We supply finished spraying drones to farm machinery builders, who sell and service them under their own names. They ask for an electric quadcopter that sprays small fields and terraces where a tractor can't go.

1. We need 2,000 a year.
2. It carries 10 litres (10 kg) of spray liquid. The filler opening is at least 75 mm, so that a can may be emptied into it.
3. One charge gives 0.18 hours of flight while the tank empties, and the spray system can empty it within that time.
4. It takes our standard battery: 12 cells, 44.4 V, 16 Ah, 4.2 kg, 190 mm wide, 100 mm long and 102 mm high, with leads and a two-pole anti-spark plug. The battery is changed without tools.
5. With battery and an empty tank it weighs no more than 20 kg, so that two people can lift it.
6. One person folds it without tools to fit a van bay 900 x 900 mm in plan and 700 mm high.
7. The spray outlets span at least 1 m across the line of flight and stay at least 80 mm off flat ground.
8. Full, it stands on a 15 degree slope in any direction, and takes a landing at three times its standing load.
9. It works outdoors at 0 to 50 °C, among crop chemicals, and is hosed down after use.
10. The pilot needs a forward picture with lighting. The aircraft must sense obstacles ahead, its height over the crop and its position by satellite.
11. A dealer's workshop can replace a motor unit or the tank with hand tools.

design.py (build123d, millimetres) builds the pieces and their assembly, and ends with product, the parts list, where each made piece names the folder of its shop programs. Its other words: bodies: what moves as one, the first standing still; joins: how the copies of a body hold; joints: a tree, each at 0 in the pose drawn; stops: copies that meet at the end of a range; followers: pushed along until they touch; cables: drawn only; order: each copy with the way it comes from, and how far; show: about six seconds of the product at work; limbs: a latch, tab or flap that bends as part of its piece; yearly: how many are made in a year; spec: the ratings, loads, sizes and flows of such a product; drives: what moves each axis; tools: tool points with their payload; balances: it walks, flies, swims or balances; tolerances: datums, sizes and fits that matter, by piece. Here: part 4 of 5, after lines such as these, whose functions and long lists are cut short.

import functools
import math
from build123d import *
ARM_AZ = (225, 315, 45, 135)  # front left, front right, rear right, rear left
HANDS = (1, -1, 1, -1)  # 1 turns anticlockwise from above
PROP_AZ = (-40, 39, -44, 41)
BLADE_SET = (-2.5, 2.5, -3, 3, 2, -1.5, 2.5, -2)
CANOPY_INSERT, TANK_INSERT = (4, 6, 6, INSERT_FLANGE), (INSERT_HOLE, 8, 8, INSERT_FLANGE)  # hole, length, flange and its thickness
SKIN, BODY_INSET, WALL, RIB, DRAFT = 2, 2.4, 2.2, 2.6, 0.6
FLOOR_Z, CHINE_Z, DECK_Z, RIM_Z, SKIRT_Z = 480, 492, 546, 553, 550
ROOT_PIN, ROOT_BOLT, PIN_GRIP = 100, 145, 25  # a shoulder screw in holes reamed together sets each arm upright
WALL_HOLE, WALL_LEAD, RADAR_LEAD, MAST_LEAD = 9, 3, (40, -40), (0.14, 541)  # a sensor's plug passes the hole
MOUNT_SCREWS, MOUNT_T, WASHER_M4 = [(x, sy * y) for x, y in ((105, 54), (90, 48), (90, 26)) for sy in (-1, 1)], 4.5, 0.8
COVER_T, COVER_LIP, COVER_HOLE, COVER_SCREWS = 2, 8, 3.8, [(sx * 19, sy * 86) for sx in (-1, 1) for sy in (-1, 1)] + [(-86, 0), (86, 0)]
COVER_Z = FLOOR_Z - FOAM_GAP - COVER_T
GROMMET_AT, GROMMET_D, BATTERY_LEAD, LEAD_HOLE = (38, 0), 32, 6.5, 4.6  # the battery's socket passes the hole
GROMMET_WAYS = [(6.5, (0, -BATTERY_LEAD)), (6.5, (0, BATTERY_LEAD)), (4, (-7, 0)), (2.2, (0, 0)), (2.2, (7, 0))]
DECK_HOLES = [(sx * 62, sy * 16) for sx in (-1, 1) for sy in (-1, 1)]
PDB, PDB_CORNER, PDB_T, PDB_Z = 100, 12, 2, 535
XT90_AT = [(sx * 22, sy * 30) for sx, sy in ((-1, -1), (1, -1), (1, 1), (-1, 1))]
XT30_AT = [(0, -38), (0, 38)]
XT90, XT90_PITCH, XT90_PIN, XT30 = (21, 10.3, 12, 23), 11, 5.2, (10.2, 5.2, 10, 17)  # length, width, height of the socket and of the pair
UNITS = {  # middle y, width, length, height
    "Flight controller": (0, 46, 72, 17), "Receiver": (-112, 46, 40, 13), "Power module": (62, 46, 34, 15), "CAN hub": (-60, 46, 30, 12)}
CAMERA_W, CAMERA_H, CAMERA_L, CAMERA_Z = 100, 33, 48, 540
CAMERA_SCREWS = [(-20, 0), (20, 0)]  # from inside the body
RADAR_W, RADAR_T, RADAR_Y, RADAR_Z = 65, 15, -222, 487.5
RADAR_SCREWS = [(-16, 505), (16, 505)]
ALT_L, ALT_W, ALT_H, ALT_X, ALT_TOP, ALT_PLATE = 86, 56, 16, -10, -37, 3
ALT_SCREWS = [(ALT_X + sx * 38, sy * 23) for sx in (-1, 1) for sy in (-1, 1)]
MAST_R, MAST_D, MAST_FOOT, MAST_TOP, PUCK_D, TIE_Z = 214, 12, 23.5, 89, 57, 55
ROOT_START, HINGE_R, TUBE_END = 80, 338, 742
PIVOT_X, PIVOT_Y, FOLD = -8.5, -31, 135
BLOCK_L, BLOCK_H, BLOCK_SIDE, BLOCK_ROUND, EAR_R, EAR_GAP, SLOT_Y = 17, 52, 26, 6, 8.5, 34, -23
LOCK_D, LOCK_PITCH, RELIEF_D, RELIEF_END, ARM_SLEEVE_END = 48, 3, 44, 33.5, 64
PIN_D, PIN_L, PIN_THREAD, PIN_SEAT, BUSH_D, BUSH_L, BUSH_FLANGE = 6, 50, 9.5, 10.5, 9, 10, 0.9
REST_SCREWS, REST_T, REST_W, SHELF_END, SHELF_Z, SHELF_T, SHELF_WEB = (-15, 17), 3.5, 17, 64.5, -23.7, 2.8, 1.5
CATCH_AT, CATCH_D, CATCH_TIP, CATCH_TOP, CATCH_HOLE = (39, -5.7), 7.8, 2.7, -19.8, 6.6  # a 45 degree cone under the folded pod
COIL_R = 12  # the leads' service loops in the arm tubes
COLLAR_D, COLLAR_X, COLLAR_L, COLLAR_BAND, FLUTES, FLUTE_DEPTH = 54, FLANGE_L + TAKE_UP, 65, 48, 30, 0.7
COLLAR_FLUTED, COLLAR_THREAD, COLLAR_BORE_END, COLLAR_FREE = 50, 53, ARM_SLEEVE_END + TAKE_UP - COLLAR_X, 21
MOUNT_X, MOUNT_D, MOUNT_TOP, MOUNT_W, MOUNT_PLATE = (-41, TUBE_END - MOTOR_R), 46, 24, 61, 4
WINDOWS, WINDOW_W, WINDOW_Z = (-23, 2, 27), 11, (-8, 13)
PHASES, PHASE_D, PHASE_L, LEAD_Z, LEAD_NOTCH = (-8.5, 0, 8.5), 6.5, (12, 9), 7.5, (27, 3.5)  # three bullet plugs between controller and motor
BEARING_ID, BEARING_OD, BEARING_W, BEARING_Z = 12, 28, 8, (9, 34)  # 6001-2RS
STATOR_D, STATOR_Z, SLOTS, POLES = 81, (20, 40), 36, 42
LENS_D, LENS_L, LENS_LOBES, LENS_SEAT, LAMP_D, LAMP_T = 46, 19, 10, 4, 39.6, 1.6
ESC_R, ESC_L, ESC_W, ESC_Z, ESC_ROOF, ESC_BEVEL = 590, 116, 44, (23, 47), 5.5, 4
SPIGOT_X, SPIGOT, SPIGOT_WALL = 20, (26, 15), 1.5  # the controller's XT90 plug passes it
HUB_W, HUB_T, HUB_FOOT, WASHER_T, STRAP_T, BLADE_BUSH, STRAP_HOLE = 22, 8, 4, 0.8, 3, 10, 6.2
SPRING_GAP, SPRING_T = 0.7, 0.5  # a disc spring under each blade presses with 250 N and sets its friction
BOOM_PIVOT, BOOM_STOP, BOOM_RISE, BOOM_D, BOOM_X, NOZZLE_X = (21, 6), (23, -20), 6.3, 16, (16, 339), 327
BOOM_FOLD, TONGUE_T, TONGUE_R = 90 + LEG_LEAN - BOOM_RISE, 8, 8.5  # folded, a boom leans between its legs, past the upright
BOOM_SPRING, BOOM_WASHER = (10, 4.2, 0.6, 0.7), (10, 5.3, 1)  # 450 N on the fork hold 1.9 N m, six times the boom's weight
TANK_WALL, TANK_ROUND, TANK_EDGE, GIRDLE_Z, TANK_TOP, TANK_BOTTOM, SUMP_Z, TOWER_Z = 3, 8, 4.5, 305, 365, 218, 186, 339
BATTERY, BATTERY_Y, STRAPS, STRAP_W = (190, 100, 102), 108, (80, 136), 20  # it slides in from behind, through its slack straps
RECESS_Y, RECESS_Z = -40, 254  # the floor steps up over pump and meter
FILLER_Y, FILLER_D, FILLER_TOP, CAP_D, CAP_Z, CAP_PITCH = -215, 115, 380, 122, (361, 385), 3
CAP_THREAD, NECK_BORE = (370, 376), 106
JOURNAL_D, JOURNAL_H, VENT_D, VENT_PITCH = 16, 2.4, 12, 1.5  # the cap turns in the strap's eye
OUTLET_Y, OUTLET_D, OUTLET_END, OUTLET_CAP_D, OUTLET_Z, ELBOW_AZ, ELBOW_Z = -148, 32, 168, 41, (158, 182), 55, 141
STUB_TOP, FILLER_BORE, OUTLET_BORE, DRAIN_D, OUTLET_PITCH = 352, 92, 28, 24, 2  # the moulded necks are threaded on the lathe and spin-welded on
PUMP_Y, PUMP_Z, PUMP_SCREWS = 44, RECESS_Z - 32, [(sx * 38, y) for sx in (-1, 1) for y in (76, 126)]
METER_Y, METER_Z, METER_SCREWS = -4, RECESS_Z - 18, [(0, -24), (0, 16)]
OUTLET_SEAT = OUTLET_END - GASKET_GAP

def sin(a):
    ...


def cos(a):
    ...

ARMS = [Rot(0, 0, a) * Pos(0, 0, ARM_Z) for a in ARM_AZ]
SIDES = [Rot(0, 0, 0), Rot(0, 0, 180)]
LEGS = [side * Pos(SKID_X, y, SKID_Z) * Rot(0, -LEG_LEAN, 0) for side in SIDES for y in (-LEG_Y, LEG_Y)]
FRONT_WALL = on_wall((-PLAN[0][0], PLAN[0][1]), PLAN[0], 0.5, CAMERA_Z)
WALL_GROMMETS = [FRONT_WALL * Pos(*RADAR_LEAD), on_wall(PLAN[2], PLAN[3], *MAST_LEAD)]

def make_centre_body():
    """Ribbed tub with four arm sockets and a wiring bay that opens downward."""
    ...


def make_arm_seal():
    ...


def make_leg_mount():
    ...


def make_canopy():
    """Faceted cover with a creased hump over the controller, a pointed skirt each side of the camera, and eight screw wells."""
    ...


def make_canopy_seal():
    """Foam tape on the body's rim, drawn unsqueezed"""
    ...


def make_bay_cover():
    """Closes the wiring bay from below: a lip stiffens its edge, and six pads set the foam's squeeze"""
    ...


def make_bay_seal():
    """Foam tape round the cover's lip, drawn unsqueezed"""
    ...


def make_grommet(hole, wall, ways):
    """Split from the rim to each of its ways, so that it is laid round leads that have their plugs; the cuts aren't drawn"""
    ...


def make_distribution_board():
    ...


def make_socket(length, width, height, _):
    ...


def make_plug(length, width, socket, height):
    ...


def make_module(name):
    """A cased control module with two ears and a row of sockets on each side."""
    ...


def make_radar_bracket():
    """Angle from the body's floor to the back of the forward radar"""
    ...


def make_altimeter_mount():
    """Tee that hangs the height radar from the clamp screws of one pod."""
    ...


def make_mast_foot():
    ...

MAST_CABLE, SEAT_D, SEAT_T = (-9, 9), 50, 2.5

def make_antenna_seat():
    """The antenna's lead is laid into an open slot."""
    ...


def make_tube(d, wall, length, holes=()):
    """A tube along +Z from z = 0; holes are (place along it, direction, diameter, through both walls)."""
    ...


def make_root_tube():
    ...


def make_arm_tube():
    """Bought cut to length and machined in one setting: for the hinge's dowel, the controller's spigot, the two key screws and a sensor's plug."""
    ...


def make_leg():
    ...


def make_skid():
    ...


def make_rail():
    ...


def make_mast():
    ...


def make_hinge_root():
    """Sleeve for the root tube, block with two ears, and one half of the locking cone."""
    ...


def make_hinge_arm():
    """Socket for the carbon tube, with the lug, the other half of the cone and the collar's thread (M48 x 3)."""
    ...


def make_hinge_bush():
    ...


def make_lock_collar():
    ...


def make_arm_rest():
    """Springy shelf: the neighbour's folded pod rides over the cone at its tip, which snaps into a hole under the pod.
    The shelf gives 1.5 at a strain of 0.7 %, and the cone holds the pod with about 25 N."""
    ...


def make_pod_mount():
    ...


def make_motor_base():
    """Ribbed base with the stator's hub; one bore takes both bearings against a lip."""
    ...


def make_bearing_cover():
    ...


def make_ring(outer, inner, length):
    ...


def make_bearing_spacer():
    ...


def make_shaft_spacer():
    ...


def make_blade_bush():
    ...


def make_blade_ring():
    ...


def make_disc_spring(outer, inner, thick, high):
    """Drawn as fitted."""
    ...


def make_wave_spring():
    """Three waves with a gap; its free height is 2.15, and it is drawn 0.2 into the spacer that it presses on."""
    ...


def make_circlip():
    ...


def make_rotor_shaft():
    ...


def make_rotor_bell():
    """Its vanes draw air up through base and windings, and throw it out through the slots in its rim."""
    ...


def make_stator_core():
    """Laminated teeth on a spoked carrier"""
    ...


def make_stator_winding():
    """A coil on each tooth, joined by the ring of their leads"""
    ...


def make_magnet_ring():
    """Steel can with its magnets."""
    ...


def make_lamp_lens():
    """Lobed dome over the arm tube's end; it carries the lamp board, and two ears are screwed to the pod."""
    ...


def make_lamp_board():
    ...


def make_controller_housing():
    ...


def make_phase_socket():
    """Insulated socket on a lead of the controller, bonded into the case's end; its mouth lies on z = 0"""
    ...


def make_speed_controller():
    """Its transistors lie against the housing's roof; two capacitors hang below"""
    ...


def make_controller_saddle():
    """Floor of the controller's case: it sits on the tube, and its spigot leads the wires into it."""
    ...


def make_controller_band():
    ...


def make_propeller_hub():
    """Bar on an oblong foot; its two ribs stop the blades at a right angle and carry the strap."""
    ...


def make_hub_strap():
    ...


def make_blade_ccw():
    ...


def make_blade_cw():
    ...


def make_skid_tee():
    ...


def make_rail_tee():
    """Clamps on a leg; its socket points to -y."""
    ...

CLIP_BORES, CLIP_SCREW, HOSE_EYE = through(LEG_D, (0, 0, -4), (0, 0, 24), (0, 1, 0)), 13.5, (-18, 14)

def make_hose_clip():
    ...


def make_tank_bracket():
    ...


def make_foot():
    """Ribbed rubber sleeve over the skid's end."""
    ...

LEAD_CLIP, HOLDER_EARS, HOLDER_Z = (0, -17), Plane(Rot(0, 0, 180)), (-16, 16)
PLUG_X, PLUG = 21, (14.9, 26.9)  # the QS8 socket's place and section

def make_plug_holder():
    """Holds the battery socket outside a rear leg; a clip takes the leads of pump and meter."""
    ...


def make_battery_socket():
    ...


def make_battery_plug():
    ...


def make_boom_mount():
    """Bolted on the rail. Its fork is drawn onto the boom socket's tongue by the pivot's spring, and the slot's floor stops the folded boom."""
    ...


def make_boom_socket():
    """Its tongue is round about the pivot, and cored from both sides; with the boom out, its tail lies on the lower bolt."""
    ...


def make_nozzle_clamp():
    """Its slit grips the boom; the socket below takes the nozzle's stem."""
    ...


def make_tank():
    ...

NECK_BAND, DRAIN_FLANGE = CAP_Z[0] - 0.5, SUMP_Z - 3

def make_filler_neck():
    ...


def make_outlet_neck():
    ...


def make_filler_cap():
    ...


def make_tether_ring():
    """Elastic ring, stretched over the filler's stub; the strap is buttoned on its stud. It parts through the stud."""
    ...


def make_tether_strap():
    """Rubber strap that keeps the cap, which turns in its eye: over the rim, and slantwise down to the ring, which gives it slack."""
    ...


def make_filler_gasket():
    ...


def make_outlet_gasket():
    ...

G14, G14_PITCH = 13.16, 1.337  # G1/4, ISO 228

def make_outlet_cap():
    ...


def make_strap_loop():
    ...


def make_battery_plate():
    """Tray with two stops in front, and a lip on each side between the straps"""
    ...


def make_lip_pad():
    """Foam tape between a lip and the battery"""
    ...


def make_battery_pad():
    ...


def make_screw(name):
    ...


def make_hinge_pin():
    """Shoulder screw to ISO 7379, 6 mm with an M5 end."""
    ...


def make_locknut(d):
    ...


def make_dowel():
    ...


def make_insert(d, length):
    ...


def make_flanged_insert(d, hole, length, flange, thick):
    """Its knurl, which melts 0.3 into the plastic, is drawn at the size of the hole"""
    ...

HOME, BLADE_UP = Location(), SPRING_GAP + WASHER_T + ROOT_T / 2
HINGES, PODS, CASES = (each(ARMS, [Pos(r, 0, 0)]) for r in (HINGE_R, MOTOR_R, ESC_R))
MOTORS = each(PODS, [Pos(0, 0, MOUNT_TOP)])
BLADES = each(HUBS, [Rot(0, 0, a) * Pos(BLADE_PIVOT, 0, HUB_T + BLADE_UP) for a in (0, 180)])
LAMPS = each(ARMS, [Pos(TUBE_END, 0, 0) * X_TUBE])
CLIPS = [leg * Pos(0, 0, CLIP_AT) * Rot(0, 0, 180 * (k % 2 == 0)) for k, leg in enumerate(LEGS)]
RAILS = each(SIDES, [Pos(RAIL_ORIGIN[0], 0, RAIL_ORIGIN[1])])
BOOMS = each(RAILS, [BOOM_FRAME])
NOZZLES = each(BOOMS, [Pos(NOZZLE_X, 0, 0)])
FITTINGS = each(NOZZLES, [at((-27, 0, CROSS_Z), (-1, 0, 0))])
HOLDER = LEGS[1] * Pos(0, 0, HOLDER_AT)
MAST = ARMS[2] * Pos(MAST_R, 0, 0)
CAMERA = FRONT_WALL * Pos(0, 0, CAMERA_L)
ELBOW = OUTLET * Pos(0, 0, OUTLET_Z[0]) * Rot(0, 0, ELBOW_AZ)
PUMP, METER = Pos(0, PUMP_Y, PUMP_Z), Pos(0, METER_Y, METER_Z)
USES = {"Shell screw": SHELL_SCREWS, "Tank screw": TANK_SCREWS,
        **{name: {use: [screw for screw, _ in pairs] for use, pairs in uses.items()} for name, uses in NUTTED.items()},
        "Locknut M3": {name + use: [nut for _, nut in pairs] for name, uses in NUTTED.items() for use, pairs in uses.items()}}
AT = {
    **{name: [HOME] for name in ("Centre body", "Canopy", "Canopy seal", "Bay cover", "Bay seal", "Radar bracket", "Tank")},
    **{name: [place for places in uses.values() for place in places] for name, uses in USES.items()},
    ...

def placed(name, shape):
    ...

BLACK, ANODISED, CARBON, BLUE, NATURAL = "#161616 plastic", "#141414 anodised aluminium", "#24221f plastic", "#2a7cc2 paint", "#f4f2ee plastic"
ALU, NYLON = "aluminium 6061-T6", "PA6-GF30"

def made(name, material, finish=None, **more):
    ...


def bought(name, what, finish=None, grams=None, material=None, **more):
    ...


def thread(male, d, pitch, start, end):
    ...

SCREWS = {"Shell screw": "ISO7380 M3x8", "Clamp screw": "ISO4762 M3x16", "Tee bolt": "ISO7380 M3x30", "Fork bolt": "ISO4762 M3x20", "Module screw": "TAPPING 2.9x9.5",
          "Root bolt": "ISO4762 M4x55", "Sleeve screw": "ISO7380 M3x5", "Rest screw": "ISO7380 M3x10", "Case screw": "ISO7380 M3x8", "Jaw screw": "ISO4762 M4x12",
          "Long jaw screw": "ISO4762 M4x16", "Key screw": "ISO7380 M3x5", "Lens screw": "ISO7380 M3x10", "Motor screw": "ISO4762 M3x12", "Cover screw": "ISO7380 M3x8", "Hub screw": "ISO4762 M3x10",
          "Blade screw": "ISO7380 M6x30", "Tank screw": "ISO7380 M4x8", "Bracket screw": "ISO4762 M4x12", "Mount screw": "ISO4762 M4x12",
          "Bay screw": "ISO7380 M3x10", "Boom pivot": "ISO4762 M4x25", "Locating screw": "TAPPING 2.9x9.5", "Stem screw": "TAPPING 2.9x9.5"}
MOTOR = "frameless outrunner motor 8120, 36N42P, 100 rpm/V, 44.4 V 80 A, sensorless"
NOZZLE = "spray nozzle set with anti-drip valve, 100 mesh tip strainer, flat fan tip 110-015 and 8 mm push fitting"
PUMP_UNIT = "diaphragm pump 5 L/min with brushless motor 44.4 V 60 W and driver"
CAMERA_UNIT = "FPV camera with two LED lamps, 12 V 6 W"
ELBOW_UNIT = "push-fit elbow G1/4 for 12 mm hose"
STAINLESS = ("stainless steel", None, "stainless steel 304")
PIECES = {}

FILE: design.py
for entry in [
    made("Centre body", NYLON), made("Canopy", "ASA", BLUE), made("Bay cover", "ASA", BLACK), made("Arm rest", "PA6", BLACK), made("Tether ring", "rubber EPDM", "black rubber"),
    made("Arm seal", "rubber EPDM", "black rubber"),
    *[made(name, NYLON) for name in ("Leg mount", "Mast foot", "Antenna seat", "Controller saddle", "Controller band", "Skid tee", "Rail tee", "Hose clip", "Tank bracket",
                                     "Plug holder", "Boom mount", "Boom socket", "Nozzle clamp", "Strap loop")],
    made("Tether strap", "rubber EPDM", "black rubber"), made("Lamp lens", "PC", "clear"),
    *[made(name, ALU) for name in ("Root tube", "Leg", "Skid", "Rail", "Mast", "Pod mount", "Motor base", "Bearing cover", "Rotor bell", "Propeller hub", "Altimeter mount")],
    made("Controller housing", "aluminium A380", "#141414 paint"),
    made("Hinge root", ALU), made("Hinge arm", ALU, threads=[thread(True, LOCK_D, LOCK_PITCH, (RELIEF_END, 0, 0), (ARM_SLEEVE_END - 2, 0, 0))]),
    made("Lock collar", ALU, threads=[thread(False, LOCK_D, LOCK_PITCH, (0, 0, RELIEF_END - COLLAR_X), (0, 0, COLLAR_THREAD))]),
    made("Bearing spacer", ALU, "aluminium"), made("Shaft spacer", ALU, "aluminium"), made("Blade ring", ALU), made("Hub strap", "aluminium 7075-T6"),
    made("Hinge bush", "phosphor bronze", "bronze"), made("Rotor shaft", "stainless steel 303", "stainless steel"), made("Blade bush", "stainless steel 303", "stainless steel"),
    made("Blade CCW", NYLON, "#34322c plastic"), made("Blade CW", NYLON, "#34322c plastic"), made("Foot", "rubber EPDM", "black rubber"),
    made("Radar bracket", "aluminium 5052-H32"), made("Battery plate", "aluminium 5052-H32", "aluminium"), made("Battery pad", "foam", "#dcdad4 plastic"),
    made("Tank", "HDPE", NATURAL), made("Filler neck", "HDPE", NATURAL, threads=[thread(True, FILLER_D, CAP_PITCH, (0, 0, CAP_THREAD[0] - CAP_PITCH), (0, 0, FILLER_TOP))]),
    made("Outlet neck", "HDPE", NATURAL, threads=[thread(True, OUTLET_D, OUTLET_PITCH, (0, 0, OUTLET_END), (0, 0, DRAIN_FLANGE - 3))]),
    made("Filler cap", "PP", BLACK, threads=[thread(False, FILLER_D, CAP_PITCH, (0, 0, CAP_THREAD[0]), (0, 0, CAP_THREAD[1]))]),
    made("Outlet cap", "PP", BLACK, threads=[thread(False, OUTLET_D, OUTLET_PITCH, (0, 0, OUTLET_SEAT + 3.5), (0, 0, OUTLET_Z[1]))]),
    made("Filler gasket", "foam", "black rubber"), made("Outlet gasket", "rubber FKM", "black rubber"),
    made("Distribution board", "FR4", "#14301c plastic"), made("Lamp board", "FR4", "white plastic"),
    *[bought(name, size, *STAINLESS) for name, size in SCREWS.items()], *[bought(f"Locknut M{d}", f"ISO10511 M{d}", *STAINLESS) for d in (3, 4, 5)],
    bought("Root nut", "ISO10511 M5", *STAINLESS), bought("Boom nut", "ISO10511 M4", *STAINLESS), bought("Arm dowel", "ISO2338 4x6", *STAINLESS),
    bought("Mount washer", "ISO7089 M4", *STAINLESS), bought("Boom washer", "ISO7089 M5", *STAINLESS), bought("Shell insert", "INSERT M3x6"), bought("Mount insert", "INSERT M4x8"),
    bought("Canopy insert", "flanged heat-set insert M3 x 6, knurl 4.6, for a 4.0 hole", "brass", 0.4, "brass", threads=[thread(False, 3, 0.5, (0, 0, 0), (0, 0, -CANOPY_INSERT[1]))]),
    bought("Tank insert", "flanged heat-set insert M4 x 8, knurl 6.2, for a 5.6 hole", "stainless steel", 1, "stainless steel 303", threads=[thread(False, 4, 0.7, (0, 0, 0), (0, 0, -TANK_INSERT[1]))]),
    # the two rings are one sealed bearing; its balls and seals aren't drawn
    bought("Bearing outer ring", "BEARING 6001", grams=15), bought("Bearing inner ring", "BEARING 6001", grams=7),
    *[bought(name, "shoulder screw ISO 7379 6 x 50, M5, class 012.9, zinc flake", "zinc steel", 15, "alloy steel 42CrMo4",
             threads=[thread(True, 5, 0.8, (0, 0, -PIN_L), (0, 0, -PIN_L - PIN_THREAD))]) for name in ("Hinge pin", "Root pin")],
    bought("Disc spring", "disc spring DIN 2093 C 20, 20 x 10.2 x 0.5, free height 1.15", "stainless steel", 0.9, "stainless spring steel 301", flexible=True),
    bought("Boom spring", "disc spring 10 x 4.2 x 0.6, free height 0.85", "stainless steel", 0.3, "stainless spring steel 301", flexible=True),
    bought("Wave spring", "wave spring 16.6 x 12.6 x 0.3, free height 2.15, 60 N at 1.5", "stainless steel", 0.2, "stainless spring steel 301", flexible=True),
    bought("Bay seal", "self-adhesive EPDM foam tape 4 x 3", "black rubber", 1, "foam"),
    bought("Lip pad", "self-adhesive EPDM foam tape 12 x 2", "#dcdad4 plastic", 0.1, "foam"),
    bought("Canopy seal", "self-adhesive EPDM foam tape 2 x 2", "black rubber", 0.7, "foam"), bought("Cable tie", "cable tie 2.5 x 100", BLACK, 0.2, "PA6", flexible=True),
    bought("Shim", "shim ring DIN 988 12 x 18 x 0.5", "steel", 0.5, "spring steel"), bought("Circlip", "circlip DIN 471 12 x 1", "blackened steel", 0.6, "spring steel", flexible=True),
    bought("Blade washer", "PTFE thrust washer 10 x 22 x 0.8", BLACK, 0.6, "PTFE"),
    bought("Arm tube", "woven carbon tube 40 x 37", CARBON, 112, "carbon fibre"), bought("Boom", "woven carbon tube 16 x 14", CARBON, 24, "carbon fibre"),
    bought("Motor stator", MOTOR, "steel", 255), bought("Motor winding", MOTOR, "copper", 125), bought("Motor rotor", MOTOR, ANODISED, 150),
    bought("Speed controller", "FOC speed controller board, 44.4 V 80 A, potted, with 12 V lamp output", "#14301c plastic", 60),
    bought("Flight controller", "flight controller with gyroscopes, accelerometers and barometer, 5 V 2 W", ANODISED, 87),
    bought("Receiver", "2.4 GHz control and video receiver with built-in antennas and a 12 V camera output, 12 V 3 W", BLACK, 35), bought("CAN hub", "CAN hub module, a cased circuit board with 5 V regulator, 12 V 1 W", BLACK, 25),
    bought("Power module", "power module, 44.4 V to 5 V 3 A and 12 V 3 A, with fuse", ANODISED, 41),
    bought("Arm socket", "XT90 socket for boards, 45 A, 90 A for seconds", "yellow plastic", 7), bought("Arm plug", "XT90 plug, 45 A, 90 A for seconds", "yellow plastic", 8),
    bought("Phase socket", "4 mm bullet socket in a sealing sleeve, 80 A", BLACK, 1.2), bought("Phase plug", "4 mm bullet plug in a sealing sleeve, 80 A", BLACK, 1.2),
    bought("Service socket", "XT30 socket for boards, 15 A", "yellow plastic", 1), bought("Service plug", "XT30 plug, 15 A", "yellow plastic", 1),
    bought("Battery socket", "QS8 anti-spark socket, 110 A, 300 A for seconds", BLACK, 20), bought("Battery plug", "QS8 anti-spark plug, 110 A, 300 A for seconds", BLACK, 20),
    bought("Grommet", "split five-way sealing grommet for a 32 mm hole", "black rubber", 5, "rubber EPDM"),
    bought("Wall grommet", "split sealing grommet 9 x 3", "black rubber", 0.5, "rubber EPDM"),
    bought("Camera", CAMERA_UNIT, "#1f1d1a plastic", 85, threads=[thread(False, 3, 0.5, (x, y, -CAMERA_L), (x, y, 8 - CAMERA_L)) for x, y in CAMERA_SCREWS]),
    bought("Camera lamp", CAMERA_UNIT, "#fffbe6 plastic", 1), bought("Camera lens", CAMERA_UNIT, "#4a4a48 plastic", 1),
    bought("Front radar", "obstacle radar 24 GHz, 12 V 1.6 W, IP67", "#2a282c plastic", 75, threads=[thread(False, 3, 0.5, (x, z - RADAR_Z, 0), (x, z - RADAR_Z, 8)) for x, z in RADAR_SCREWS]),
    bought("Height radar", "terrain radar 24 GHz, 12 V 1.6 W, IP67", BLACK, 80,
           threads=[thread(False, 3, 0.5, (x, y, ALT_TOP - ALT_PLATE), (x, y, ALT_TOP - ALT_PLATE - 6.5)) for x, y in ALT_SCREWS]),
    bought("GNSS antenna", "GNSS receiver with patch antenna and compass, 5 V 0.5 W", "white plastic", 45),
    bought("Battery", "lithium polymer battery 12S 44.4 V 16 Ah 15C, 30C for seconds, with protection board and thermistor", "#e9e7e2 paint", 4200),
    bought("Battery strap", "hook-and-loop strap 20 mm", "#dcdad4 plastic", 14, "fabric", flexible=True),
    bought("Pump", PUMP_UNIT, BLACK, 310), bought("Pump rotor", PUMP_UNIT, ANODISED, 78), bought("Flow meter", "turbine flow meter 5 V with push-fit tee", "white plastic", 45),
    bought("Nozzle body", NOZZLE, BLACK, 24), bought("Nozzle cap", NOZZLE, "#10b48c plastic", 7), bought("Valve cap", NOZZLE, BLACK, 5),
    bought("Valve diaphragm", NOZZLE, "black rubber", 0.5, "rubber FKM"), bought("Valve spring", NOZZLE, "stainless steel", 1),
    bought("Hose fitting", NOZZLE, "#e0a010 paint", 18), bought("Fitting collet", NOZZLE, "#3a62e0 plastic", 0.5),
    bought("Outlet elbow", ELBOW_UNIT, BLACK, 24, threads=[thread(True, G14, G14_PITCH, (0, 0, 0), (0, 0, 7))]), bought("Elbow collet", ELBOW_UNIT, "#3a62e0 plastic", 1),
    bought("Strainer", "thimble strainer 16 x 28, 50 mesh", "stainless steel", 4, "stainless steel 316"), bought("Tip strainer", NOZZLE, "stainless steel", 1),
    bought("Vent", "breather valve M12 x 1.5 with its O-ring", BLACK, 3, threads=[thread(True, VENT_D, VENT_PITCH, (0, 0, 0), (0, 0, -12))]),
]:
    PIECES.update(entry)


# ================================================================ bodies, joins and joints
def every(*names):
    return [f"{name}-{n + 1}" for name in names for n in range(len(AT[name]))]


def share(k, of, *names):
    """The copies that belong to the k-th of several arms, blades or sides."""
    return [f"{name}-{n + 1}" for name in names for count in [len(AT[name]) // of] for n in range(k * count, (k + 1) * count)]


def used(name, use, k=0, of=1):
    """The copies of a screw that serve one use."""
    uses = list(USES[name])
    first, count = sum(len(USES[name][u]) for u in uses[:uses.index(use)]), len(USES[name][use]) // of
    return [f"{name}-{first + n + 1}" for n in range(k * count, (k + 1) * count)]


def place_of(copy):
    name, n = copy.rsplit("-", 1)
    return AT[name][int(n) - 1]


def point(frame, *local):
    return [round(v, 3) for v in (frame * Pos(*local)).position]


def heading(frame, *local):
    return [round(v, 6) for v in ((frame * Pos(*local)).position - frame.position).normalized()]


def jaw_screws(k):
    return every("Long jaw screw") if k == 1 else share(max(k - 1, 0), 3, "Jaw screw")


def blade(n):
    return f"Blade {'CCW' if HANDS[n // 2] > 0 else 'CW'}-{n // 4 * 2 + n % 2 + 1}"


def pairs(first, second, how):
    """Joins each copy of the first piece to its own copy of the second."""
    ones, others = every(first), every(second)
    return [[one, others[n * len(others) // len(ones)], how] for n, one in enumerate(ones)]


CORNERS = ("front left", "front right", "rear right", "rear left")
BODIES, JOINTS, STOPS, DRIVES, STOWED = {"frame": ["Centre body-1"], "pump rotor": ["Pump rotor-1"]}, [], [], [], {}
for k, corner in enumerate(CORNERS):
    BODIES[f"{corner} arm"] = share(k, 4, "Arm tube", "Hinge arm", "Hinge bush", "Controller housing", "Speed controller", "Controller saddle", "Controller band", "Case screw", "Pod mount",
                                    "Key screw", "Motor screw", "Motor base", "Bearing cover", "Motor stator", "Motor winding", "Cover screw", "Bearing outer ring", "Bearing spacer",
                                    "Lamp lens", "Lamp board", "Lens screw", "Arm dowel", "Phase socket", "Phase plug")
    BODIES[f"{corner} arm"] += jaw_screws(k) + used("Clamp screw", "band", k, 4) + used("Locknut M3", "Clamp screwband", k, 4)
    BODIES[f"{corner} collar"] = share(k, 4, "Lock collar")
    BODIES[f"{corner} rotor"] = share(k, 4, "Rotor bell", "Motor rotor", "Rotor shaft", "Shaft spacer", "Wave spring", "Shim", "Circlip", "Bearing inner ring", "Propeller hub", "Hub screw", "Hub strap",
                                      "Blade bush", "Disc spring", "Blade washer", "Blade screw")
    inboard = 1 if sin(ARM_AZ[k] + 180 - PROP_AZ[k]) > 0 else -1
    stowed = {f"{corner} lock": 360 * COLLAR_FREE / LOCK_PITCH, f"{corner} blade A": 85 * inboard - BLADE_SET[2 * k], f"{corner} blade B": -85 * inboard - BLADE_SET[2 * k + 1]}
    STOWED.update(stowed)
    JOINTS += [
        {"name": f"{corner} fold", "type": "hinge", "on": "frame", "moves": f"{corner} arm", "at": point(HINGES[k], PIVOT_X, PIVOT_Y, 0), "axis": [0, 0, -1], "range": [0, FOLD],
         "after": stowed, "holds_by": share(k, 4, "Lock collar", "Hinge root")},
        {"name": f"{corner} lock", "type": "screw", "on": f"{corner} arm", "moves": f"{corner} collar", "at": point(HINGES[k], 0, 0, 0), "axis": heading(ARMS[k], 1, 0, 0),
         "pitch": LOCK_PITCH, "range": [0, 360 * (ARM_SLEEVE_END - RELIEF_END + 1) / LOCK_PITCH], "comes_out": True},
        {"name": f"{corner} rotor", "type": "hinge", "on": f"{corner} arm", "moves": f"{corner} rotor", "at": point(MOTORS[k], 0, 0, 0), "axis": [0, 0, HANDS[k]]}]
    STOPS += [{"joint": f"{corner} fold", "at": angle, "between": share(k, 4, "Hinge arm", "Hinge root")} for angle in (0, FOLD)]
    DRIVES.append({"joint": f"{corner} rotor", "by": share(k, 4, "Motor stator", "Motor rotor"), "rated": 3, "peak": 5.5, "speed": 4200 * 6})
    for n, letter in enumerate("AB", 2 * k):
        name, ends = f"{corner} blade {letter}", [-90 - BLADE_SET[n], 90 - BLADE_SET[n]]
        BODIES[name] = [blade(n), f"Blade ring-{n + 1}"]
        JOINTS.append({"name": name, "type": "hinge", "on": f"{corner} rotor", "moves": name, "at": point(BLADES[n], 0, 0, 0), "axis": [0, 0, 1], "range": ends,
                       "holds_by": [f"Blade washer-{2 * n + 2}", blade(n)]})
        STOPS += [{"joint": name, "at": angle, "between": [blade(n), f"Propeller hub-{k + 1}"]} for angle in ends]
BODIES["front right arm"] += every("Altimeter mount", "Height radar") + used("Shell screw", "altimeter")
NOZZLE_SET = ("Nozzle body", "Nozzle cap", "Tip strainer", "Valve cap", "Valve diaphragm", "Valve spring", "Hose fitting", "Fitting collet")
BOOM_NAMES = ("right boom", "left boom")
for k, name in enumerate(BOOM_NAMES):
    BODIES[name] = share(k, 2, "Boom socket", "Boom", "Nozzle clamp", "Stem screw", *NOZZLE_SET)
    BODIES[name] += [copy for use in ("boom", "nozzle") for copy in used("Clamp screw", use, k, 2) + used("Locknut M3", "Clamp screw" + use, k, 2)]
    JOINTS.append({"name": name, "type": "hinge", "on": "frame", "moves": name, "at": point(BOOMS[k], 0, 0, 0), "axis": heading(RAILS[k], 0, -1, 0), "range": [0, BOOM_FOLD],
                   "holds_by": share(k, 2, "Boom mount", "Boom socket")})
    STOPS += [{"joint": name, "at": angle, "between": share(k, 2, "Boom socket", stop)} for angle, stop in ((0, "Fork bolt"), (BOOM_FOLD, "Boom mount"))]
# each arm rest's shelf bends down under the next arm's pod
SHELF_ROOT = (PIVOT_X + 2, BLOCK_SIDE + REST_T + SHELF_WEB + 0.5, SHELF_Z - SHELF_T / 2)
LIMBS = [{"name": f"{corner} rest", "of": f"Arm rest-{k + 1}", "box": [[-20, SHELF_ROOT[1], SHELF_Z - 6], [6, SHELF_END + 1, CATCH_TOP + 1]],
          "at": point(HINGES[k], *SHELF_ROOT), "axis": heading(HINGES[k], -1, 0, 0), "range": [0, 3.2]} for k, corner in enumerate(CORNERS)]
FOLLOWERS = [{"joint": limb["name"], "between": [limb["of"], f"Pod mount-{(k + 1) % 4 + 1}"], "toward": -1} for k, limb in enumerate(LIMBS)]
JOINTS.append({"name": "pump", "type": "hinge", "on": "frame", "moves": "pump rotor", "at": point(PUMP, 0, 0, 0), "axis": [0, 1, 0]})
DRIVES.append({"joint": "pump", "by": ["Pump-1", "Pump rotor-1"], "rated": 0.15, "peak": 0.3, "speed": 3500 * 6})

JOINS = [
    *pairs("Shell insert", "Centre body", "press"),
    *pairs("Mount insert", "Centre body", "press"), *pairs("Arm seal", "Root tube", "press"), *pairs("Arm seal", "Centre body", "press"), *pairs("Canopy insert", "Centre body", "press"),
    *pairs("Canopy seal", "Centre body", "glue"), *pairs("Bay seal", "Bay cover", "glue"), *pairs("Wall grommet", "Centre body", "snap"),
    *pairs("Grommet", "Bay cover", "snap"), *pairs("Arm socket", "Distribution board", "solder"), *pairs("Service socket", "Distribution board", "solder"),
    *pairs("Arm plug", "Arm socket", "press"), *pairs("Service plug", "Service socket", "press"),
    *pairs("Mast", "Mast foot", "glue"), *pairs("Antenna seat", "Mast", "glue"), *pairs("GNSS antenna", "Antenna seat", "glue"), ["Mast foot-1", "Root tube-3", "clamp"], *pairs("Cable tie", "Mast", "tie"),
    *pairs("Hinge root", "Root tube", "glue"), *pairs("Hinge arm", "Arm tube", "glue"), *pairs("Hinge bush", "Hinge arm", "press"), *pairs("Arm dowel", "Hinge arm", "press"),
    *pairs("Speed controller", "Controller housing", "glue"), *pairs("Phase socket", "Controller housing", "glue"), *pairs("Phase plug", "Phase socket", "press"),
    *pairs("Controller band", "Arm tube", "clamp"), *pairs("Pod mount", "Arm tube", "clamp"),
    *pairs("Motor stator", "Motor base", "glue"), *pairs("Motor rotor", "Rotor bell", "glue"), *pairs("Rotor shaft", "Rotor bell", "press"),
    *pairs("Bearing inner ring", "Rotor shaft", "glue"), *pairs("Lamp board", "Lamp lens", "glue"), *[[copy, blade(n), "glue"] for n, copy in enumerate(every("Blade ring"))],
    *pairs("Leg", "Leg mount", "clamp"), *pairs("Tank bracket", "Leg", "clamp"), *pairs("Hose clip", "Leg", "clamp"), *pairs("Rail tee", "Leg", "clamp"), *pairs("Foot", "Skid", "press"),
    ["Plug holder-1", "Leg-2", "clamp"], *pairs("Battery socket", "Plug holder", "glue"), *pairs("Battery plug", "Battery socket", "press"),
    *pairs("Boom socket", "Boom", "clamp"), *pairs("Nozzle clamp", "Boom", "clamp"),
    *pairs("Filler neck", "Tank", "weld"), *pairs("Outlet neck", "Tank", "weld"), *pairs("Tether ring", "Tank", "press"), *pairs("Filler gasket", "Filler cap", "press"),
    *pairs("Tank insert", "Tank", "press"), *pairs("Tether strap", "Tether ring", "snap"), *pairs("Strainer", "Outlet gasket", "press"),
    *pairs("Battery pad", "Battery plate", "glue"), *pairs("Lip pad", "Battery plate", "glue"), *pairs("Battery strap", "Battery", "tie")]


# ================================================================ order of assembly
def put(copies, way=(0, 0, 1), travel=40, frame=None):
    """A step for each copy; it comes from way, in its own frame or the one given."""
    return [{"put": [copy], "from": heading(frame or place_of(copy), *way), "travel": travel} for copy in copies]


def together(copies, way, travel, frame=HOME):
    return [{"put": copies, "from": heading(frame, *way), "travel": travel}]


def group(name, steps, way, travel, frame=HOME):
    return [{"group": name, "steps": steps}] + together(["@" + name], way, travel, frame)


def bolt_up(name, use, k=0, of=1, room=8):
    return put(used(name, use, k, of), travel=36) + put(used("Locknut M3", name + use, k, of), travel=room)


def pod_steps(k):
    def own(*names):
        return share(k, 4, *names)
    below, rings = (0, 0, -1), list(zip(own("Bearing outer ring"), own("Bearing inner ring")))
    rotor = [{"put": own("Rotor bell")}] + put(own("Motor rotor"), below) + put(own("Rotor shaft"), travel=60) + put(own("Shaft spacer", "Wave spring"), below, 50)
    return ([{"put": own("Motor base")}] + together(list(rings[1]), below, 50) + put(own("Bearing spacer"), below, 50) + together(list(rings[0]), below, 30)
            + together(own("Motor stator", "Motor winding"), (0, 0, 1), 40) + group(f"rotor {k + 1}", rotor, (0, 0, 1), 50)
            + put(own("Shim", "Circlip", "Bearing cover"), below, 15) + put(own("Cover screw")) + put(own("Pod mount"), below) + put(own("Motor screw")))


def arm_steps(k):
    def own(*names):
        return share(k, 4, *names)
    out, arm = (1, 0, 0), ARMS[k]
    root = [{"put": own("Root tube")}] + put(own("Hinge root"), out, 70) + put(own("Sleeve screw")) + put(own("Arm rest"), (0, 1, 0)) + put(own("Rest screw"))
    outer = [{"put": own("Arm tube")}] + put(own("Hinge arm"), (-1, 0, 0), 75) + put(own("Arm dowel"), travel=15) + put(own("Hinge bush"), (0, 0, -1), 15)
    case = [{"put": own("Controller housing")}] + put(own("Phase socket"), travel=15) + put(own("Speed controller", "Controller saddle"), (0, 0, -1)) + put(own("Case screw"))
    if k == 2:
        root += put(["Mast foot-1"], (-1, 0, 0), 160) + bolt_up("Clamp screw", "mast")
    steps = group(f"root {k + 1}", root + put(own("Arm seal"), (0, 0, -1), 100), out, 110, arm)
    steps += put(own("Root pin", "Root bolt"), travel=70) + put(own("Root nut", "Locknut M4"), travel=20)
    steps += group(f"outer arm {k + 1}", outer, out, 50, arm) + put(own("Hinge pin"), travel=70) + put(own("Locknut M5"), travel=15) + put(own("Lock collar"), travel=410)
    steps += group(f"controller {k + 1}", case, (0, 0, 1), 40) + put(own("Controller band"), (0, 0, -1)) + bolt_up("Clamp screw", "band", k, 4)
    steps += put(own("Phase plug"), travel=15) + group(f"pod {k + 1}", pod_steps(k), out, 100, arm) + put(own("Key screw"))
    if k == 1:
        steps += group("height radar", [{"put": ["Altimeter mount-1"]}] + put(["Height radar-1"], (0, 0, -1)) + put(used("Shell screw", "altimeter")), (0, 0, -1), 30)
    return steps + put(jaw_screws(k)) + group(f"lamp {k + 1}", [{"put": own("Lamp lens")}] + put(own("Lamp board"), (0, 0, -1), 15), out, 20, arm) + put(own("Lens screw"))


def propeller_steps(k):
    washers = share(k, 4, "Blade washer")
    steps = put(share(k, 4, "Propeller hub", "Hub screw", "Blade bush", "Disc spring") + washers[::2])
    for n in (2 * k, 2 * k + 1):
        steps += group(f"blade {n + 1}", [{"put": [blade(n)]}] + put([f"Blade ring-{n + 1}"], travel=20), (0, 0, 1), 40)
    return steps + put(washers[1::2] + share(k, 4, "Hub strap", "Blade screw"))


def gear_steps(k):
    """One side of the landing gear, built from the skid up."""
    def own(*names):
        return share(k, 2, *names)
    side, leg = SIDES[k], LEGS[2 * k]
    steps = [{"put": own("Skid")}]
    for tee, foot, end in zip(own("Skid tee"), own("Foot"), (-1, 1)):
        steps += put([tee], (0, end, 0), 250) + put([foot], travel=70)
    steps += bolt_up("Tee bolt", "skid", k, 2) + put(own("Leg")) + bolt_up("Tee bolt", "foot", k, 2)
    rail = [{"put": own("Rail")}] + put(own("Boom mount"), (0, 1, 0), 90) + bolt_up("Tee bolt", "mount", k, 2) + put(own("Rail tee"), (0, 1, 0)) + bolt_up("Tee bolt", "rail", k, 2)
    steps += group(f"rail {k + 1}", rail, (0, 0, 1), 380, leg) + bolt_up("Clamp screw", "tee", k, 2)
    steps += put(own("Hose clip"), travel=320) + bolt_up("Clamp screw", "clip", k, 2) + put(own("Tank bracket"), (0, 0, 1), 230, leg)
    steps += put(own("Locating screw"), travel=15) + bolt_up("Clamp screw", "bracket", k, 2)
    if k == 0:
        steps += put(["Plug holder-1"], travel=120) + bolt_up("Clamp screw", "holder") + put(["Battery socket-1"], (0, -1, 0))
    boom = ([{"put": own("Boom socket")}] + put(own("Boom")) + bolt_up("Clamp screw", "boom", k, 2) + put(own("Nozzle clamp"), (1, 0, 0))
            + bolt_up("Clamp screw", "nozzle", k, 2) + together(own(*NOZZLE_SET), (0, 0, -1), 20, NOZZLES[k]) + put(own("Stem screw"), travel=15))
    steps += bolt_up("Fork bolt", "fork", k, 2) + group(f"boom {k + 1}", boom, (1, 0, 0), 40, side)
    steps += put(own("Boom washer"), travel=10) + put(own("Boom spring"), (0, 0, -1), 10) + put(own("Boom pivot"), travel=30) + put(own("Boom nut"), travel=12)
    return group(f"landing gear {k + 1}", steps, (0, 0, -1), 70, leg) + bolt_up("Tee bolt", "top", k, 2) + bolt_up("Clamp screw", "leg", k, 2, 16)


def tank_steps():
    below = (0, 0, -1)
    outlet = [{"put": ["Outlet cap-1"]}] + put(["Outlet gasket-1", "Strainer-1"]) + together(every("Outlet elbow", "Elbow collet"), below, 15)
    return ([{"put": ["Tank-1"]}] + put(["Tether ring-1", "Filler neck-1"]) + put(["Outlet neck-1"], below) + put(every("Tank insert"), travel=15) + group("outlet", outlet, below, 40)
            + together(every("Pump", "Pump rotor"), below, 20) + put(used("Tank screw", "pump")) + put(["Flow meter-1"], below) + put(used("Tank screw", "meter"))
            + put(every("Battery plate", "Battery pad", "Lip pad", "Strap loop") + used("Tank screw", "plate") + used("Tank screw", "loop"))
            + group("cap", [{"put": ["Filler cap-1"]}] + put(["Filler gasket-1"], below, 25), (0, 0, 1), 50)
            + put(["Tether strap-1"], travel=60) + put(["Vent-1"]))


ORDER = [
    {"put": ["Centre body-1"]}, *put(every("Shell insert", "Mount insert", "Canopy insert", "Wall grommet"), travel=10),
    *group("board", [{"put": ["Distribution board-1"]}] + put(every("Arm socket", "Service socket")), (0, 0, -1), 70), *put(used("Shell screw", "board"), travel=15),
    *[step for k in range(4) for step in arm_steps(k)], *put(every("Arm plug", "Service plug"), travel=50),
    *group("cover", [{"put": ["Bay cover-1"]}] + put(["Bay seal-1"], travel=15) + put(["Grommet-1"], travel=10), (0, 0, -1), 20), *put(every("Bay screw")),
    *together(every("Camera", "Camera lamp", "Camera lens"), (0, 0, 1), 20, CAMERA), *put(used("Shell screw", "camera"), travel=12),
    *put(every(*UNITS, "Module screw")), *put(every("Mast", "Antenna seat", "GNSS antenna")), {"put": ["Cable tie-1"], "in_place": "tied"},
    *group("radar", [{"put": ["Radar bracket-1"]}] + put(["Front radar-1"]) + put(used("Shell screw", "radar")), (0, 0, -1), 50), *put(used("Shell screw", "bracket")),
    *put(every("Leg mount"), (0, 0, -1)), *put(every("Mount washer", "Mount screw")), *gear_steps(0), *group("tank", tank_steps(), (-1, 0, 0), 500), *gear_steps(1), *put(every("Bracket screw"), travel=20),
    *put(["Canopy seal-1"], travel=15), *put(["Canopy-1"], travel=60), *put(used("Shell screw", "canopy")),
    *[step for k in range(4) for step in propeller_steps(k)],
    *put(["Battery-1"], (0, 1, 0.02), 200), {"put": every("Battery strap"), "in_place": "tied"}, *put(["Battery plug-1"], (0, 1, 0))]


# ================================================================ cables and hoses
def run(body, frame, *stations):
    """Stations of a cable on one body, each a point and a direction in the frame."""
    return [[body, point(frame, *place), heading(frame, *way)] for place, way in stations]


def cable(d, finish, *runs):
    return {"d": d, "finish": finish, "through": [station for part in runs for station in part]}


def fixed(d, finish, *stations):
    return cable(d, finish, run("frame", HOME, *stations))


RED, DARK, HOSE = "red rubber", "black rubber", "clear"
XP, XM, YP, YM, ZP, ZM = (1, 0, 0), (-1, 0, 0), (0, 1, 0), (0, -1, 0), (0, 0, 1), (0, 0, -1)
PORT_Z, PORT_X, PLUG_Z, BOARD_Z, LEAD_H = DECK_Z + 6.5, 20, PDB_Z - PDB_T - XT30[3], ESC_Z[1] - ESC_ROOF - 3.9, MOUNT_TOP + LEAD_Z


def coil(start, end, turns, s, h):
    """Stations of a service loop along a tube, for the lead that lies at s, h."""
    first, count, rise = math.degrees(math.atan2(h, s)), 4 * turns, (end - start) / (2 * math.pi * turns)
    angles = [first + 90 * n + 45 for n in range(count)]
    return [((start + (end - start) * (n + 0.5) / count, COIL_R * cos(a), COIL_R * sin(a)), (rise, -COIL_R * sin(a), COIL_R * cos(a))) for n, a in enumerate(angles)]


def through_arm(k, s, h):
    """From the wiring bay past the root bolts and through the hinge; a coil on each side pays out the 73 mm that folding takes."""
    return (run("frame", ARMS[k], ((ROOT_START + 8, s, h), XP), ((ROOT_BOLT + 5, s, h), XP), *coil(166, HINGE_R - 32, 2, s, h), ((HINGE_R - 12, s, h), XP))
            + run(f"{CORNERS[k]} arm", ARMS[k], ((HINGE_R + 14, s, h), XP), *coil(HINGE_R + 37, 515, 2, s, h), ((540, s / 2, h), XP)))

def arm_cables(k):
    arm, (sx, sy) = f"{CORNERS[k]} arm", (math.copysign(1, cos(ARM_AZ[k])), math.copysign(1, sin(ARM_AZ[k])))
    x, y, cables = sx * XT90_AT[2][0], sy * XT90_AT[2][1], []
    for side, finish in ((-1, RED), (1, DARK)):
        start = (x - side * sy * XT90_PITCH / 2, y, PDB_Z - PDB_T - XT90[3])
        cables.append(cable(4.4, finish, run("frame", HOME, (start, ZM)), run("frame", ARMS[k], ((58, side * 5, -24), XP)), through_arm(k, side * 8, -6),
                            run(arm, CASES[k], ((SPIGOT_X - 21, side * 2.6, -4), XP), ((SPIGOT_X - 2, side * 2.6, 16), ZP), ((SPIGOT_X - 2, side * 2.6, BOARD_Z), ZP))))
    hole = (sx * DECK_HOLES[3][0], sy * (DECK_HOLES[3][1] + 3))
    cables.append(cable(2.2, DARK, run("frame", HOME, ((sx * PORT_X, sy * 19, PORT_Z), (sx, 0, 0)), ((sx * 48, hole[1], PORT_Z + 3), (sx, 0, 0)), ((*hole, DECK_Z - 2), ZM),
                                       ((sx * 52, sy * 34, 520), (-sx, sy * 1.5, 0))), through_arm(k, -sx * sy * 8, 2),
                        run(arm, CASES[k], ((SPIGOT_X - 12, 0, 3), XP), ((SPIGOT_X + 3, -2, 17), ZP), ((SPIGOT_X + 3, -2, BOARD_Z), ZP))))
    cables.append(cable(2.2, DARK, run(arm, CASES[k], ((SPIGOT_X + 3, 2, BOARD_Z), ZM), ((SPIGOT_X + 3, 2, 17), ZM), ((SPIGOT_X + 20, 2, 0), XP)), run(arm, LAMPS[k], ((0, 0, LENS_SEAT), ZP))))
    for y in PHASES:
        cables.append(cable(3.4, DARK, run(arm, CASES[k], ((30, y, BOARD_Z), (1, 0, -1)), ((ESC_L / 2 - PHASE_L[0], y, LEAD_H), XP))))
        cables.append(cable(3.4, DARK, run(arm, CASES[k], ((ESC_L / 2 + PHASE_L[1], y, LEAD_H), XP)), run(arm, MOTORS[k], ((-math.sqrt(31 ** 2 - y ** 2), y, STATOR_Z[0] - 3.5), ZP))))
    return cables


def to_tank(d, start, x, lane, *end):
    """Out through the bay's grommet, through the plug holder's clip, and down the tank's right side; lane is its place in the clip."""
    u, v = lane
    clip = [((LEAD_CLIP[0] + u, LEAD_CLIP[1] + v, z), ZM) for z in (-2, HOLDER_Z[0] - 1)]
    return cable(d, DARK, run("frame", HOME, *start, ((x, 0, FLOOR_Z + 2), ZM), ((x, 0, COVER_Z - 4), ZM), ((88 + 2 * u, 28 + 2 * v, 448), (1, 0.6, -0.3))), run("frame", HOLDER, *clip),
                 run("frame", HOME, ((166 + u, 44 + v, GIRDLE_Z), ZM), ((146 + u, 44 + v, RECESS_Z - 8), (-0.8, 0, -0.5)), *end))


def boom_hose(k, *start):
    clip = CLIPS[3 * k]
    out = (1, 0, 0) if (clip.position.X > 0) == (heading(clip, 1, 0, 0)[0] > 0) else (-1, 0, 0)
    return cable(8, HOSE, run("frame", HOME, *start), run("frame", clip, ((-8 * out[0], *HOSE_EYE), out), ((8 * out[0], *HOSE_EYE), out)),
                 run(BOOM_NAMES[k], BOOMS[k], ((110, (2 * k - 1) * 14, -2), (1, 0, -0.15))), run(BOOM_NAMES[k], FITTINGS[k], ((0, 0, 45), ZM), ((0, 0, 15), ZM)))


# Rails: 44.4 V from the battery through the anti-spark plug (the isolator) and an 8 AWG pair to the distribution board:
#        54 A in hover when empty, 104 A when full, 280 A for seconds at 1.9 times the full weight, where the controllers limit it. The motors' rail has no fuse, as is usual on aircraft.
#        From the fused power module: 5 V 3 A to the flight controller; 12 V 3 A to the CAN hub (4.7 W) and to the receiver with its camera (9 W).
#        12 V 40 mA from each speed controller.
# Rotor motors: an 80 A speed controller each, set to draw 70 A at most, so 280 A in all; 12 AWG pair from an XT90 socket (26 A in hover when full),
#        throttle lead from the flight controller, three 14 AWG phase leads through bullet plugs.
#        A braided sleeve gathers each arm's leads in the hinge; it and the small plugs of signal and lamp leads aren't drawn
# Pod lamps: a pair from their speed controller. Pump: its own driver; 44.4 V from an XT30 socket, PWM from the flight controller.
# Flow meter: flight controller's pulse input. Camera: receiver. GNSS and both radars: CAN hub, which has 12 V from the power module.
# There is no stop button: the transmitter disarms the motors.
# Spray: the two 015 tips give 0.7 to 1.3 L/min at 1 to 3.5 bar
CABLES = [
    *[lead for k in range(4) for lead in arm_cables(k)],
    *[cable(6.5, finish, run("frame", HOME, ((GROMMET_AT[0], side * BATTERY_LEAD, PDB_Z - PDB_T), ZM), ((GROMMET_AT[0], side * BATTERY_LEAD, COVER_Z - 3), ZM), ((85, side * 6 + 6, 444), (1, 0.2, -0.35))),
            run("frame", HOLDER, ((4, side * 2 - 42, 1 - side * 6), (1, 0.1, -0.35)), ((PLUG_X, -14, -side * 6), YP))) for side, finish in ((-1, RED), (1, DARK))],
    *[cable(6.5, finish, run("frame", HOLDER, ((PLUG_X, 36, -side * 6), YP)), run("frame", HOME, ((BATTERY[0] / 2, BATTERY_Y + 43, 420 - side * 6), XM))) for side, finish in ((-1, RED), (1, DARK))],
    fixed(3.5, RED, ((0, XT30_AT[1][1], PLUG_Z), ZM), ((-24, 14, 500), (-1, -0.4, 0)), ((-62, 12, 525), ZP), ((-62, 12, DECK_Z + 2), ZP), ((-55, 50, 562), YP), ((-PORT_X, 72, PORT_Z), XP)),
    fixed(2.2, DARK, ((PORT_X, 53, PORT_Z), XP), ((36, 41, PORT_Z), YM), ((PORT_X, 29, PORT_Z), XM)),
    fixed(2.2, DARK, ((-PORT_X, -29, PORT_Z), XM), ((-36, -40, PORT_Z), YM), ((-PORT_X, -51.5, PORT_Z), XP)),
    fixed(2.2, DARK, ((-PORT_X, 53, PORT_Z), XM), ((-42, 0, 562), YM), ((-PORT_X, -68.5, PORT_Z), XP)),
    fixed(3, DARK, ((PORT_X, -29, PORT_Z), XP), ((48, -65, 558), YM), ((PORT_X, -101, PORT_Z), XM)),
    fixed(2.2, RED, ((PORT_X, 71, PORT_Z), XP), ((44, 45, 564), YM), ((40, -90, 564), YM), ((PORT_X, -123, PORT_Z), XM)),  # 12 V to the receiver and its camera
    cable(WALL_LEAD, DARK, run("frame", FRONT_WALL, ((0, 0, 0), ZM), ((0, 0, -7), ZM)), run("frame", HOME, ((0, -146, 550), (0, 1, 0.3)), ((0, -132, PORT_Z), YP))),
    cable(WALL_LEAD, DARK, run("frame", HOME, ((28, RADAR_Y + RADAR_T, 500), YP)), run("frame", WALL_GROMMETS[0], ((0, 0, 4), ZM), ((0, 0, -6), ZM)),
          run("frame", HOME, ((39, -158, 530), ZP), ((44, -138, 553), YP), ((46, -92, 553), YP), ((PORT_X, -69.5, PORT_Z), XM))),
    cable(WALL_LEAD, DARK, run("frame", MAST, ((*MAST_CABLE, MAST_TOP + SEAT_T), ZM), ((*MAST_CABLE, MAST_TOP - 6), ZM), ((-5.3, 5.3, TIE_Z), ZM), ((-24, -2, 29), (-0.6, -1, -0.3))),
          run("frame", HOME, ((154, 75, 541), YM)), run("frame", WALL_GROMMETS[1], ((0, 0, 6), ZM), ((0, 0, -6), ZM)),
          run("frame", HOME, ((88, 4, 554), (-1, -0.5, 0.3)), ((56, -34, 562), (-0.4, -1, 0)), ((PORT_X, -52.5, PORT_Z), XM))),
    cable(3, DARK, run("frame", HOME, ((PORT_X, -66.5, PORT_Z), XP), ((56, -42, 556), (0.3, 1, 0)), ((63, -13, DECK_Z - 2), ZM), ((50, -30, 513), (-0.5, -1, 0))), through_arm(1, 9, 7),
          run("front right arm", PODS[1], ((-10, 2, -6), XP), ((WINDOWS[2], 16, 0), YP), ((WINDOWS[2], 26, 0), YP), ((46, 34, -26), (0.6, -0.3, -0.7)), ((60, 6, -45), (0, -1, -0.2)),
              ((ALT_X + ALT_L / 2 + 8, -8, ALT_TOP - ALT_PLATE - 8), XM))),
    to_tank(4, [((0, XT30_AT[0][1], PLUG_Z), ZM), ((16, -14, 500), (0.6, 0.8, -0.2))], GROMMET_AT[0] - 7, (-1.3, 0), ((80, 70, PUMP_Z + 10), (-1, 0.3, -0.3)), ((23, 86, PUMP_Z), XM)),
    to_tank(2.2, [((PORT_X, 10, PORT_Z), XP), ((48, 12, PORT_Z + 3), XP), ((62, 12, DECK_Z - 2), ZM)], GROMMET_AT[0] + 7, (1.7, 1.2), ((80, 76, PUMP_Z + 10), (-1, 0.3, -0.3)), ((23, 92, PUMP_Z), XM)),
    to_tank(2.2, [((PORT_X, -10, PORT_Z), XP), ((46, -11, PORT_Z + 3), XP), ((59, -12, DECK_Z - 2), ZM)], GROMMET_AT[0], (1.7, -1.2), ((70, 14, METER_Z + 9), XM), ((10, 6, METER_Z + 8), (-1, -0.6, 0))),
    cable(12, HOSE, run("frame", ELBOW, ((13, 0, ELBOW_Z - OUTLET_Z[0]), XP), ((30, 0, ELBOW_Z - OUTLET_Z[0]), XP)), run("frame", PUMP, ((92, -52, -24), (0.1, 1, 0.5)), ((44, 0, 0), XM), ((29, 0, 0), XM))),
    cable(8, HOSE, run("frame", PUMP, ((-29, 0, 0), XM), ((-43, 0, 0), XM), ((-70, -24, 7), (0, -1, 0.3))), run("frame", METER, ((-40, 0, 0), XP), ((-18, 0, 0), XP))),
    boom_hose(0, ((50, METER_Y, METER_Z), XP), ((64, METER_Y, METER_Z), XP)),
    boom_hose(1, ((44, METER_Y, METER_Z - 9), ZM), ((44, METER_Y, METER_Z - 21), ZM), ((10, METER_Y - 6, METER_Z - 48), XM), ((-110, -30, 200), (-1, -0.2, 0.3)))]

SPIN = {f"{corner} rotor": 1800 for corner in CORNERS}
STOWED.update(dict.fromkeys(BOOM_NAMES, BOOM_FOLD))
SHOW = [{"move": {**SPIN, "pump": 1800}, "light": True, "seconds": 3, "steady": True}, {"move": STOWED, "seconds": 1},
        {"move": {f"{corner} fold": FOLD for corner in CORNERS}, "seconds": 1.5}, {"move": {f"{corner} fold": 0 for corner in CORNERS}, "seconds": 1},
        {"move": dict.fromkeys(STOWED, 0), "seconds": 1}]

if __name__ == "__main__":
    assembly = Compound(children=[
        *placed("Centre body", make_centre_body()),  # Centre body
        *placed("Canopy", make_canopy()),  # Canopy
        *placed("Canopy seal", make_canopy_seal()),  # Canopy seal
        *placed("Bay cover", make_bay_cover()),  # Bay cover
        *placed("Bay seal", make_bay_seal()),  # Bay seal
        *placed("Leg mount", make_leg_mount()),  # Leg mount
        *placed("Arm seal", make_arm_seal()),  # Arm seal
        *placed("Mast foot", make_mast_foot()),  # Mast foot
        *placed("Antenna seat", make_antenna_seat()),  # Antenna seat
        *placed("Arm rest", make_arm_rest()),  # Arm rest
        *placed("Controller saddle", make_controller_saddle()),  # Controller saddle
        *placed("Controller band", make_controller_band()),  # Controller band
        *placed("Skid tee", make_skid_tee()),  # Skid tee
        *placed("Rail tee", make_rail_tee()),  # Rail tee
        *placed("Hose clip", make_hose_clip()),  # Hose clip
        *placed("Tank bracket", make_tank_bracket()),  # Tank bracket
        *placed("Plug holder", make_plug_holder()),  # Plug holder
        *placed("Boom mount", make_boom_mount()),  # Boom mount
        *placed("Boom socket", make_boom_socket()),  # Boom socket
        *placed("Nozzle clamp", make_nozzle_clamp()),  # Nozzle clamp
        *placed("Tether ring", make_tether_ring()),  # Tether ring
        *placed("Strap loop", make_strap_loop()),  # Strap loop
        *placed("Tether strap", make_tether_strap()),  # Tether strap
        *placed("Lamp lens", make_lamp_lens()),  # Lamp lens
        *placed("Root tube", make_root_tube()),  # Root tube
        *placed("Leg", make_leg()),  # Leg
        *placed("Skid", make_skid()),  # Skid
        *placed("Rail", make_rail()),  # Rail
        *placed("Mast", make_mast()),  # Mast
        *placed("Pod mount", make_pod_mount()),  # Pod mount
        *placed("Motor base", make_motor_base()),  # Motor base
        *placed("Bearing cover", make_bearing_cover()),  # Bearing cover
        *placed("Rotor bell", make_rotor_bell()),  # Rotor bell
        *placed("Controller housing", make_controller_housing()),  # Controller housing
        *placed("Propeller hub", make_propeller_hub()),  # Propeller hub
        *placed("Altimeter mount", make_altimeter_mount()),  # Altimeter mount
        *placed("Hinge root", make_hinge_root()),  # Hinge root
        *placed("Hinge arm", make_hinge_arm()),  # Hinge arm
        *placed("Lock collar", make_lock_collar()),  # Lock collar
        *placed("Bearing spacer", make_bearing_spacer()),  # Bearing spacer
        *placed("Shaft spacer", make_shaft_spacer()),  # Shaft spacer
        *placed("Hub strap", make_hub_strap()),  # Hub strap
        *placed("Hinge bush", make_hinge_bush()),  # Hinge bush
        *placed("Rotor shaft", make_rotor_shaft()),  # Rotor shaft
        *placed("Blade bush", make_blade_bush()),  # Blade bush
        *placed("Blade ring", make_blade_ring()),  # Blade ring
        *placed("Blade CCW", make_blade_ccw()),  # Blade CCW
        *placed("Blade CW", make_blade_cw()),  # Blade CW
        *placed("Foot", make_foot()),  # Foot
        *placed("Radar bracket", make_radar_bracket()),  # Radar bracket
        *placed("Battery plate", make_battery_plate()),  # Battery plate
        *placed("Battery pad", make_battery_pad()),  # Battery pad
        *placed("Lip pad", make_lip_pad()),  # Lip pad
        *placed("Tank", make_tank()),  # Tank
        *placed("Filler neck", make_filler_neck()),  # Filler neck
        *placed("Outlet neck", make_outlet_neck()),  # Outlet neck
        *placed("Filler cap", make_filler_cap()),  # Filler cap
        *placed("Outlet cap", make_outlet_cap()),  # Outlet cap
        *placed("Filler gasket", make_filler_gasket()),  # Filler gasket
        *placed("Outlet gasket", make_outlet_gasket()),  # Outlet gasket
        *placed("Distribution board", make_distribution_board()),  # Distribution board
        *placed("Lamp board", make_lamp_board()),  # Lamp board
        *placed("Shell screw", make_screw(SCREWS["Shell screw"])),  # Shell screw
        *placed("Clamp screw", make_screw(SCREWS["Clamp screw"])),  # Clamp screw
        *placed("Tee bolt", make_screw(SCREWS["Tee bolt"])),  # Tee bolt
        *placed("Fork bolt", make_screw(SCREWS["Fork bolt"])),  # Fork bolt
        *placed("Module screw", make_screw(SCREWS["Module screw"])),  # Module screw
        *placed("Root bolt", make_screw(SCREWS["Root bolt"])),  # Root bolt
        *placed("Sleeve screw", make_screw(SCREWS["Sleeve screw"])),  # Sleeve screw
        *placed("Rest screw", make_screw(SCREWS["Rest screw"])),  # Rest screw
        *placed("Case screw", make_screw(SCREWS["Case screw"])),  # Case screw
        *placed("Jaw screw", make_screw(SCREWS["Jaw screw"])),  # Jaw screw
        *placed("Long jaw screw", make_screw(SCREWS["Long jaw screw"])),  # Long jaw screw
        *placed("Key screw", make_screw(SCREWS["Key screw"])),  # Key screw
        *placed("Lens screw", make_screw(SCREWS["Lens screw"])),  # Lens screw
        *placed("Motor screw", make_screw(SCREWS["Motor screw"])),  # Motor screw
        *placed("Cover screw", make_screw(SCREWS["Cover screw"])),  # Cover screw
        *placed("Hub screw", make_screw(SCREWS["Hub screw"])),  # Hub screw
        *placed("Blade screw", make_screw(SCREWS["Blade screw"])),  # Blade screw
        *placed("Tank screw", make_screw(SCREWS["Tank screw"])),  # Tank screw
        *placed("Bracket screw", make_screw(SCREWS["Bracket screw"])),  # Bracket screw
        *placed("Mount screw", make_screw(SCREWS["Mount screw"])),  # Mount screw
        *placed("Mount washer", make_ring(9, 4.3, WASHER_M4)),  # Mount washer
        *placed("Bay screw", make_screw(SCREWS["Bay screw"])),  # Bay screw
        *placed("Mount insert", make_insert(4, 8)),  # Mount insert
        *placed("Locknut M3", make_locknut(3)),  # Locknut M3
        *placed("Locknut M4", make_locknut(4)),  # Locknut M4
        *placed("Locknut M5", make_locknut(5)),  # Locknut M5
        *placed("Shell insert", make_insert(3, 6)),  # Shell insert
        *placed("Canopy insert", make_flanged_insert(3, *CANOPY_INSERT)),  # Canopy insert
        *placed("Tank insert", make_flanged_insert(4, *TANK_INSERT)),  # Tank insert
        *placed("Bearing outer ring", make_ring(BEARING_OD, 17.7, BEARING_W)),  # Bearing outer ring
        *placed("Bearing inner ring", make_ring(17.1, BEARING_ID, BEARING_W)),  # Bearing inner ring
        *placed("Hinge pin", make_hinge_pin()),  # Hinge pin
        *placed("Root pin", make_hinge_pin()),  # Root pin
        *placed("Root nut", make_locknut(5)),  # Root nut
        *placed("Arm dowel", make_dowel()),  # Arm dowel
        *placed("Shim", make_ring(18, BEARING_ID, 0.5)),  # Shim
        *placed("Wave spring", make_wave_spring()),  # Wave spring
        *placed("Circlip", make_circlip()),  # Circlip
        *placed("Blade washer", make_ring(HUB_W, BLADE_BUSH, WASHER_T)),  # Blade washer
        *placed("Disc spring", make_disc_spring(20, 10.2, SPRING_T, SPRING_GAP)),  # Disc spring
        *placed("Boom spring", make_disc_spring(*BOOM_SPRING)),  # Boom spring
        *placed("Boom washer", make_ring(*BOOM_WASHER)),  # Boom washer
        *placed("Boom pivot", make_screw(SCREWS["Boom pivot"])),  # Boom pivot
        *placed("Boom nut", make_locknut(4)),  # Boom nut
        *placed("Locating screw", make_screw(SCREWS["Locating screw"])),  # Locating screw
        *placed("Stem screw", make_screw(SCREWS["Stem screw"])),  # Stem screw
        *placed("Arm tube", make_arm_tube()),  # Arm tube
        *placed("Boom", make_tube(BOOM_D, 1, BOOM_X[1] - BOOM_X[0])),  # Boom
        *placed("Motor stator", make_stator_core()),  # Motor stator
        *placed("Motor winding", make_stator_winding()),  # Motor winding
        *placed("Motor rotor", make_magnet_ring()),  # Motor rotor
        *placed("Speed controller", make_speed_controller()),  # Speed controller
        *placed("Flight controller", make_module("Flight controller")),  # Flight controller
        *placed("Receiver", make_module("Receiver")),  # Receiver
        *placed("CAN hub", make_module("CAN hub")),  # CAN hub
        *placed("Power module", make_module("Power module")),  # Power module
        *placed("Arm socket", make_socket(*XT90)),  # Arm socket
        *placed("Arm plug", make_plug(*XT90)),  # Arm plug
        *placed("Service socket", make_socket(*XT30)),  # Service socket
        *placed("Service plug", make_plug(*XT30)),  # Service plug
        *placed("Battery socket", make_battery_socket()),  # Battery socket
        *placed("Battery plug", make_battery_plug()),  # Battery plug
        *placed("Grommet", make_grommet(GROMMET_D, COVER_T, GROMMET_WAYS)),  # Grommet
        *placed("Wall grommet", make_grommet(WALL_HOLE, WALL, [(WALL_LEAD, (0, 0))])),  # Wall grommet
        *placed("Phase socket", make_phase_socket()),  # Phase socket
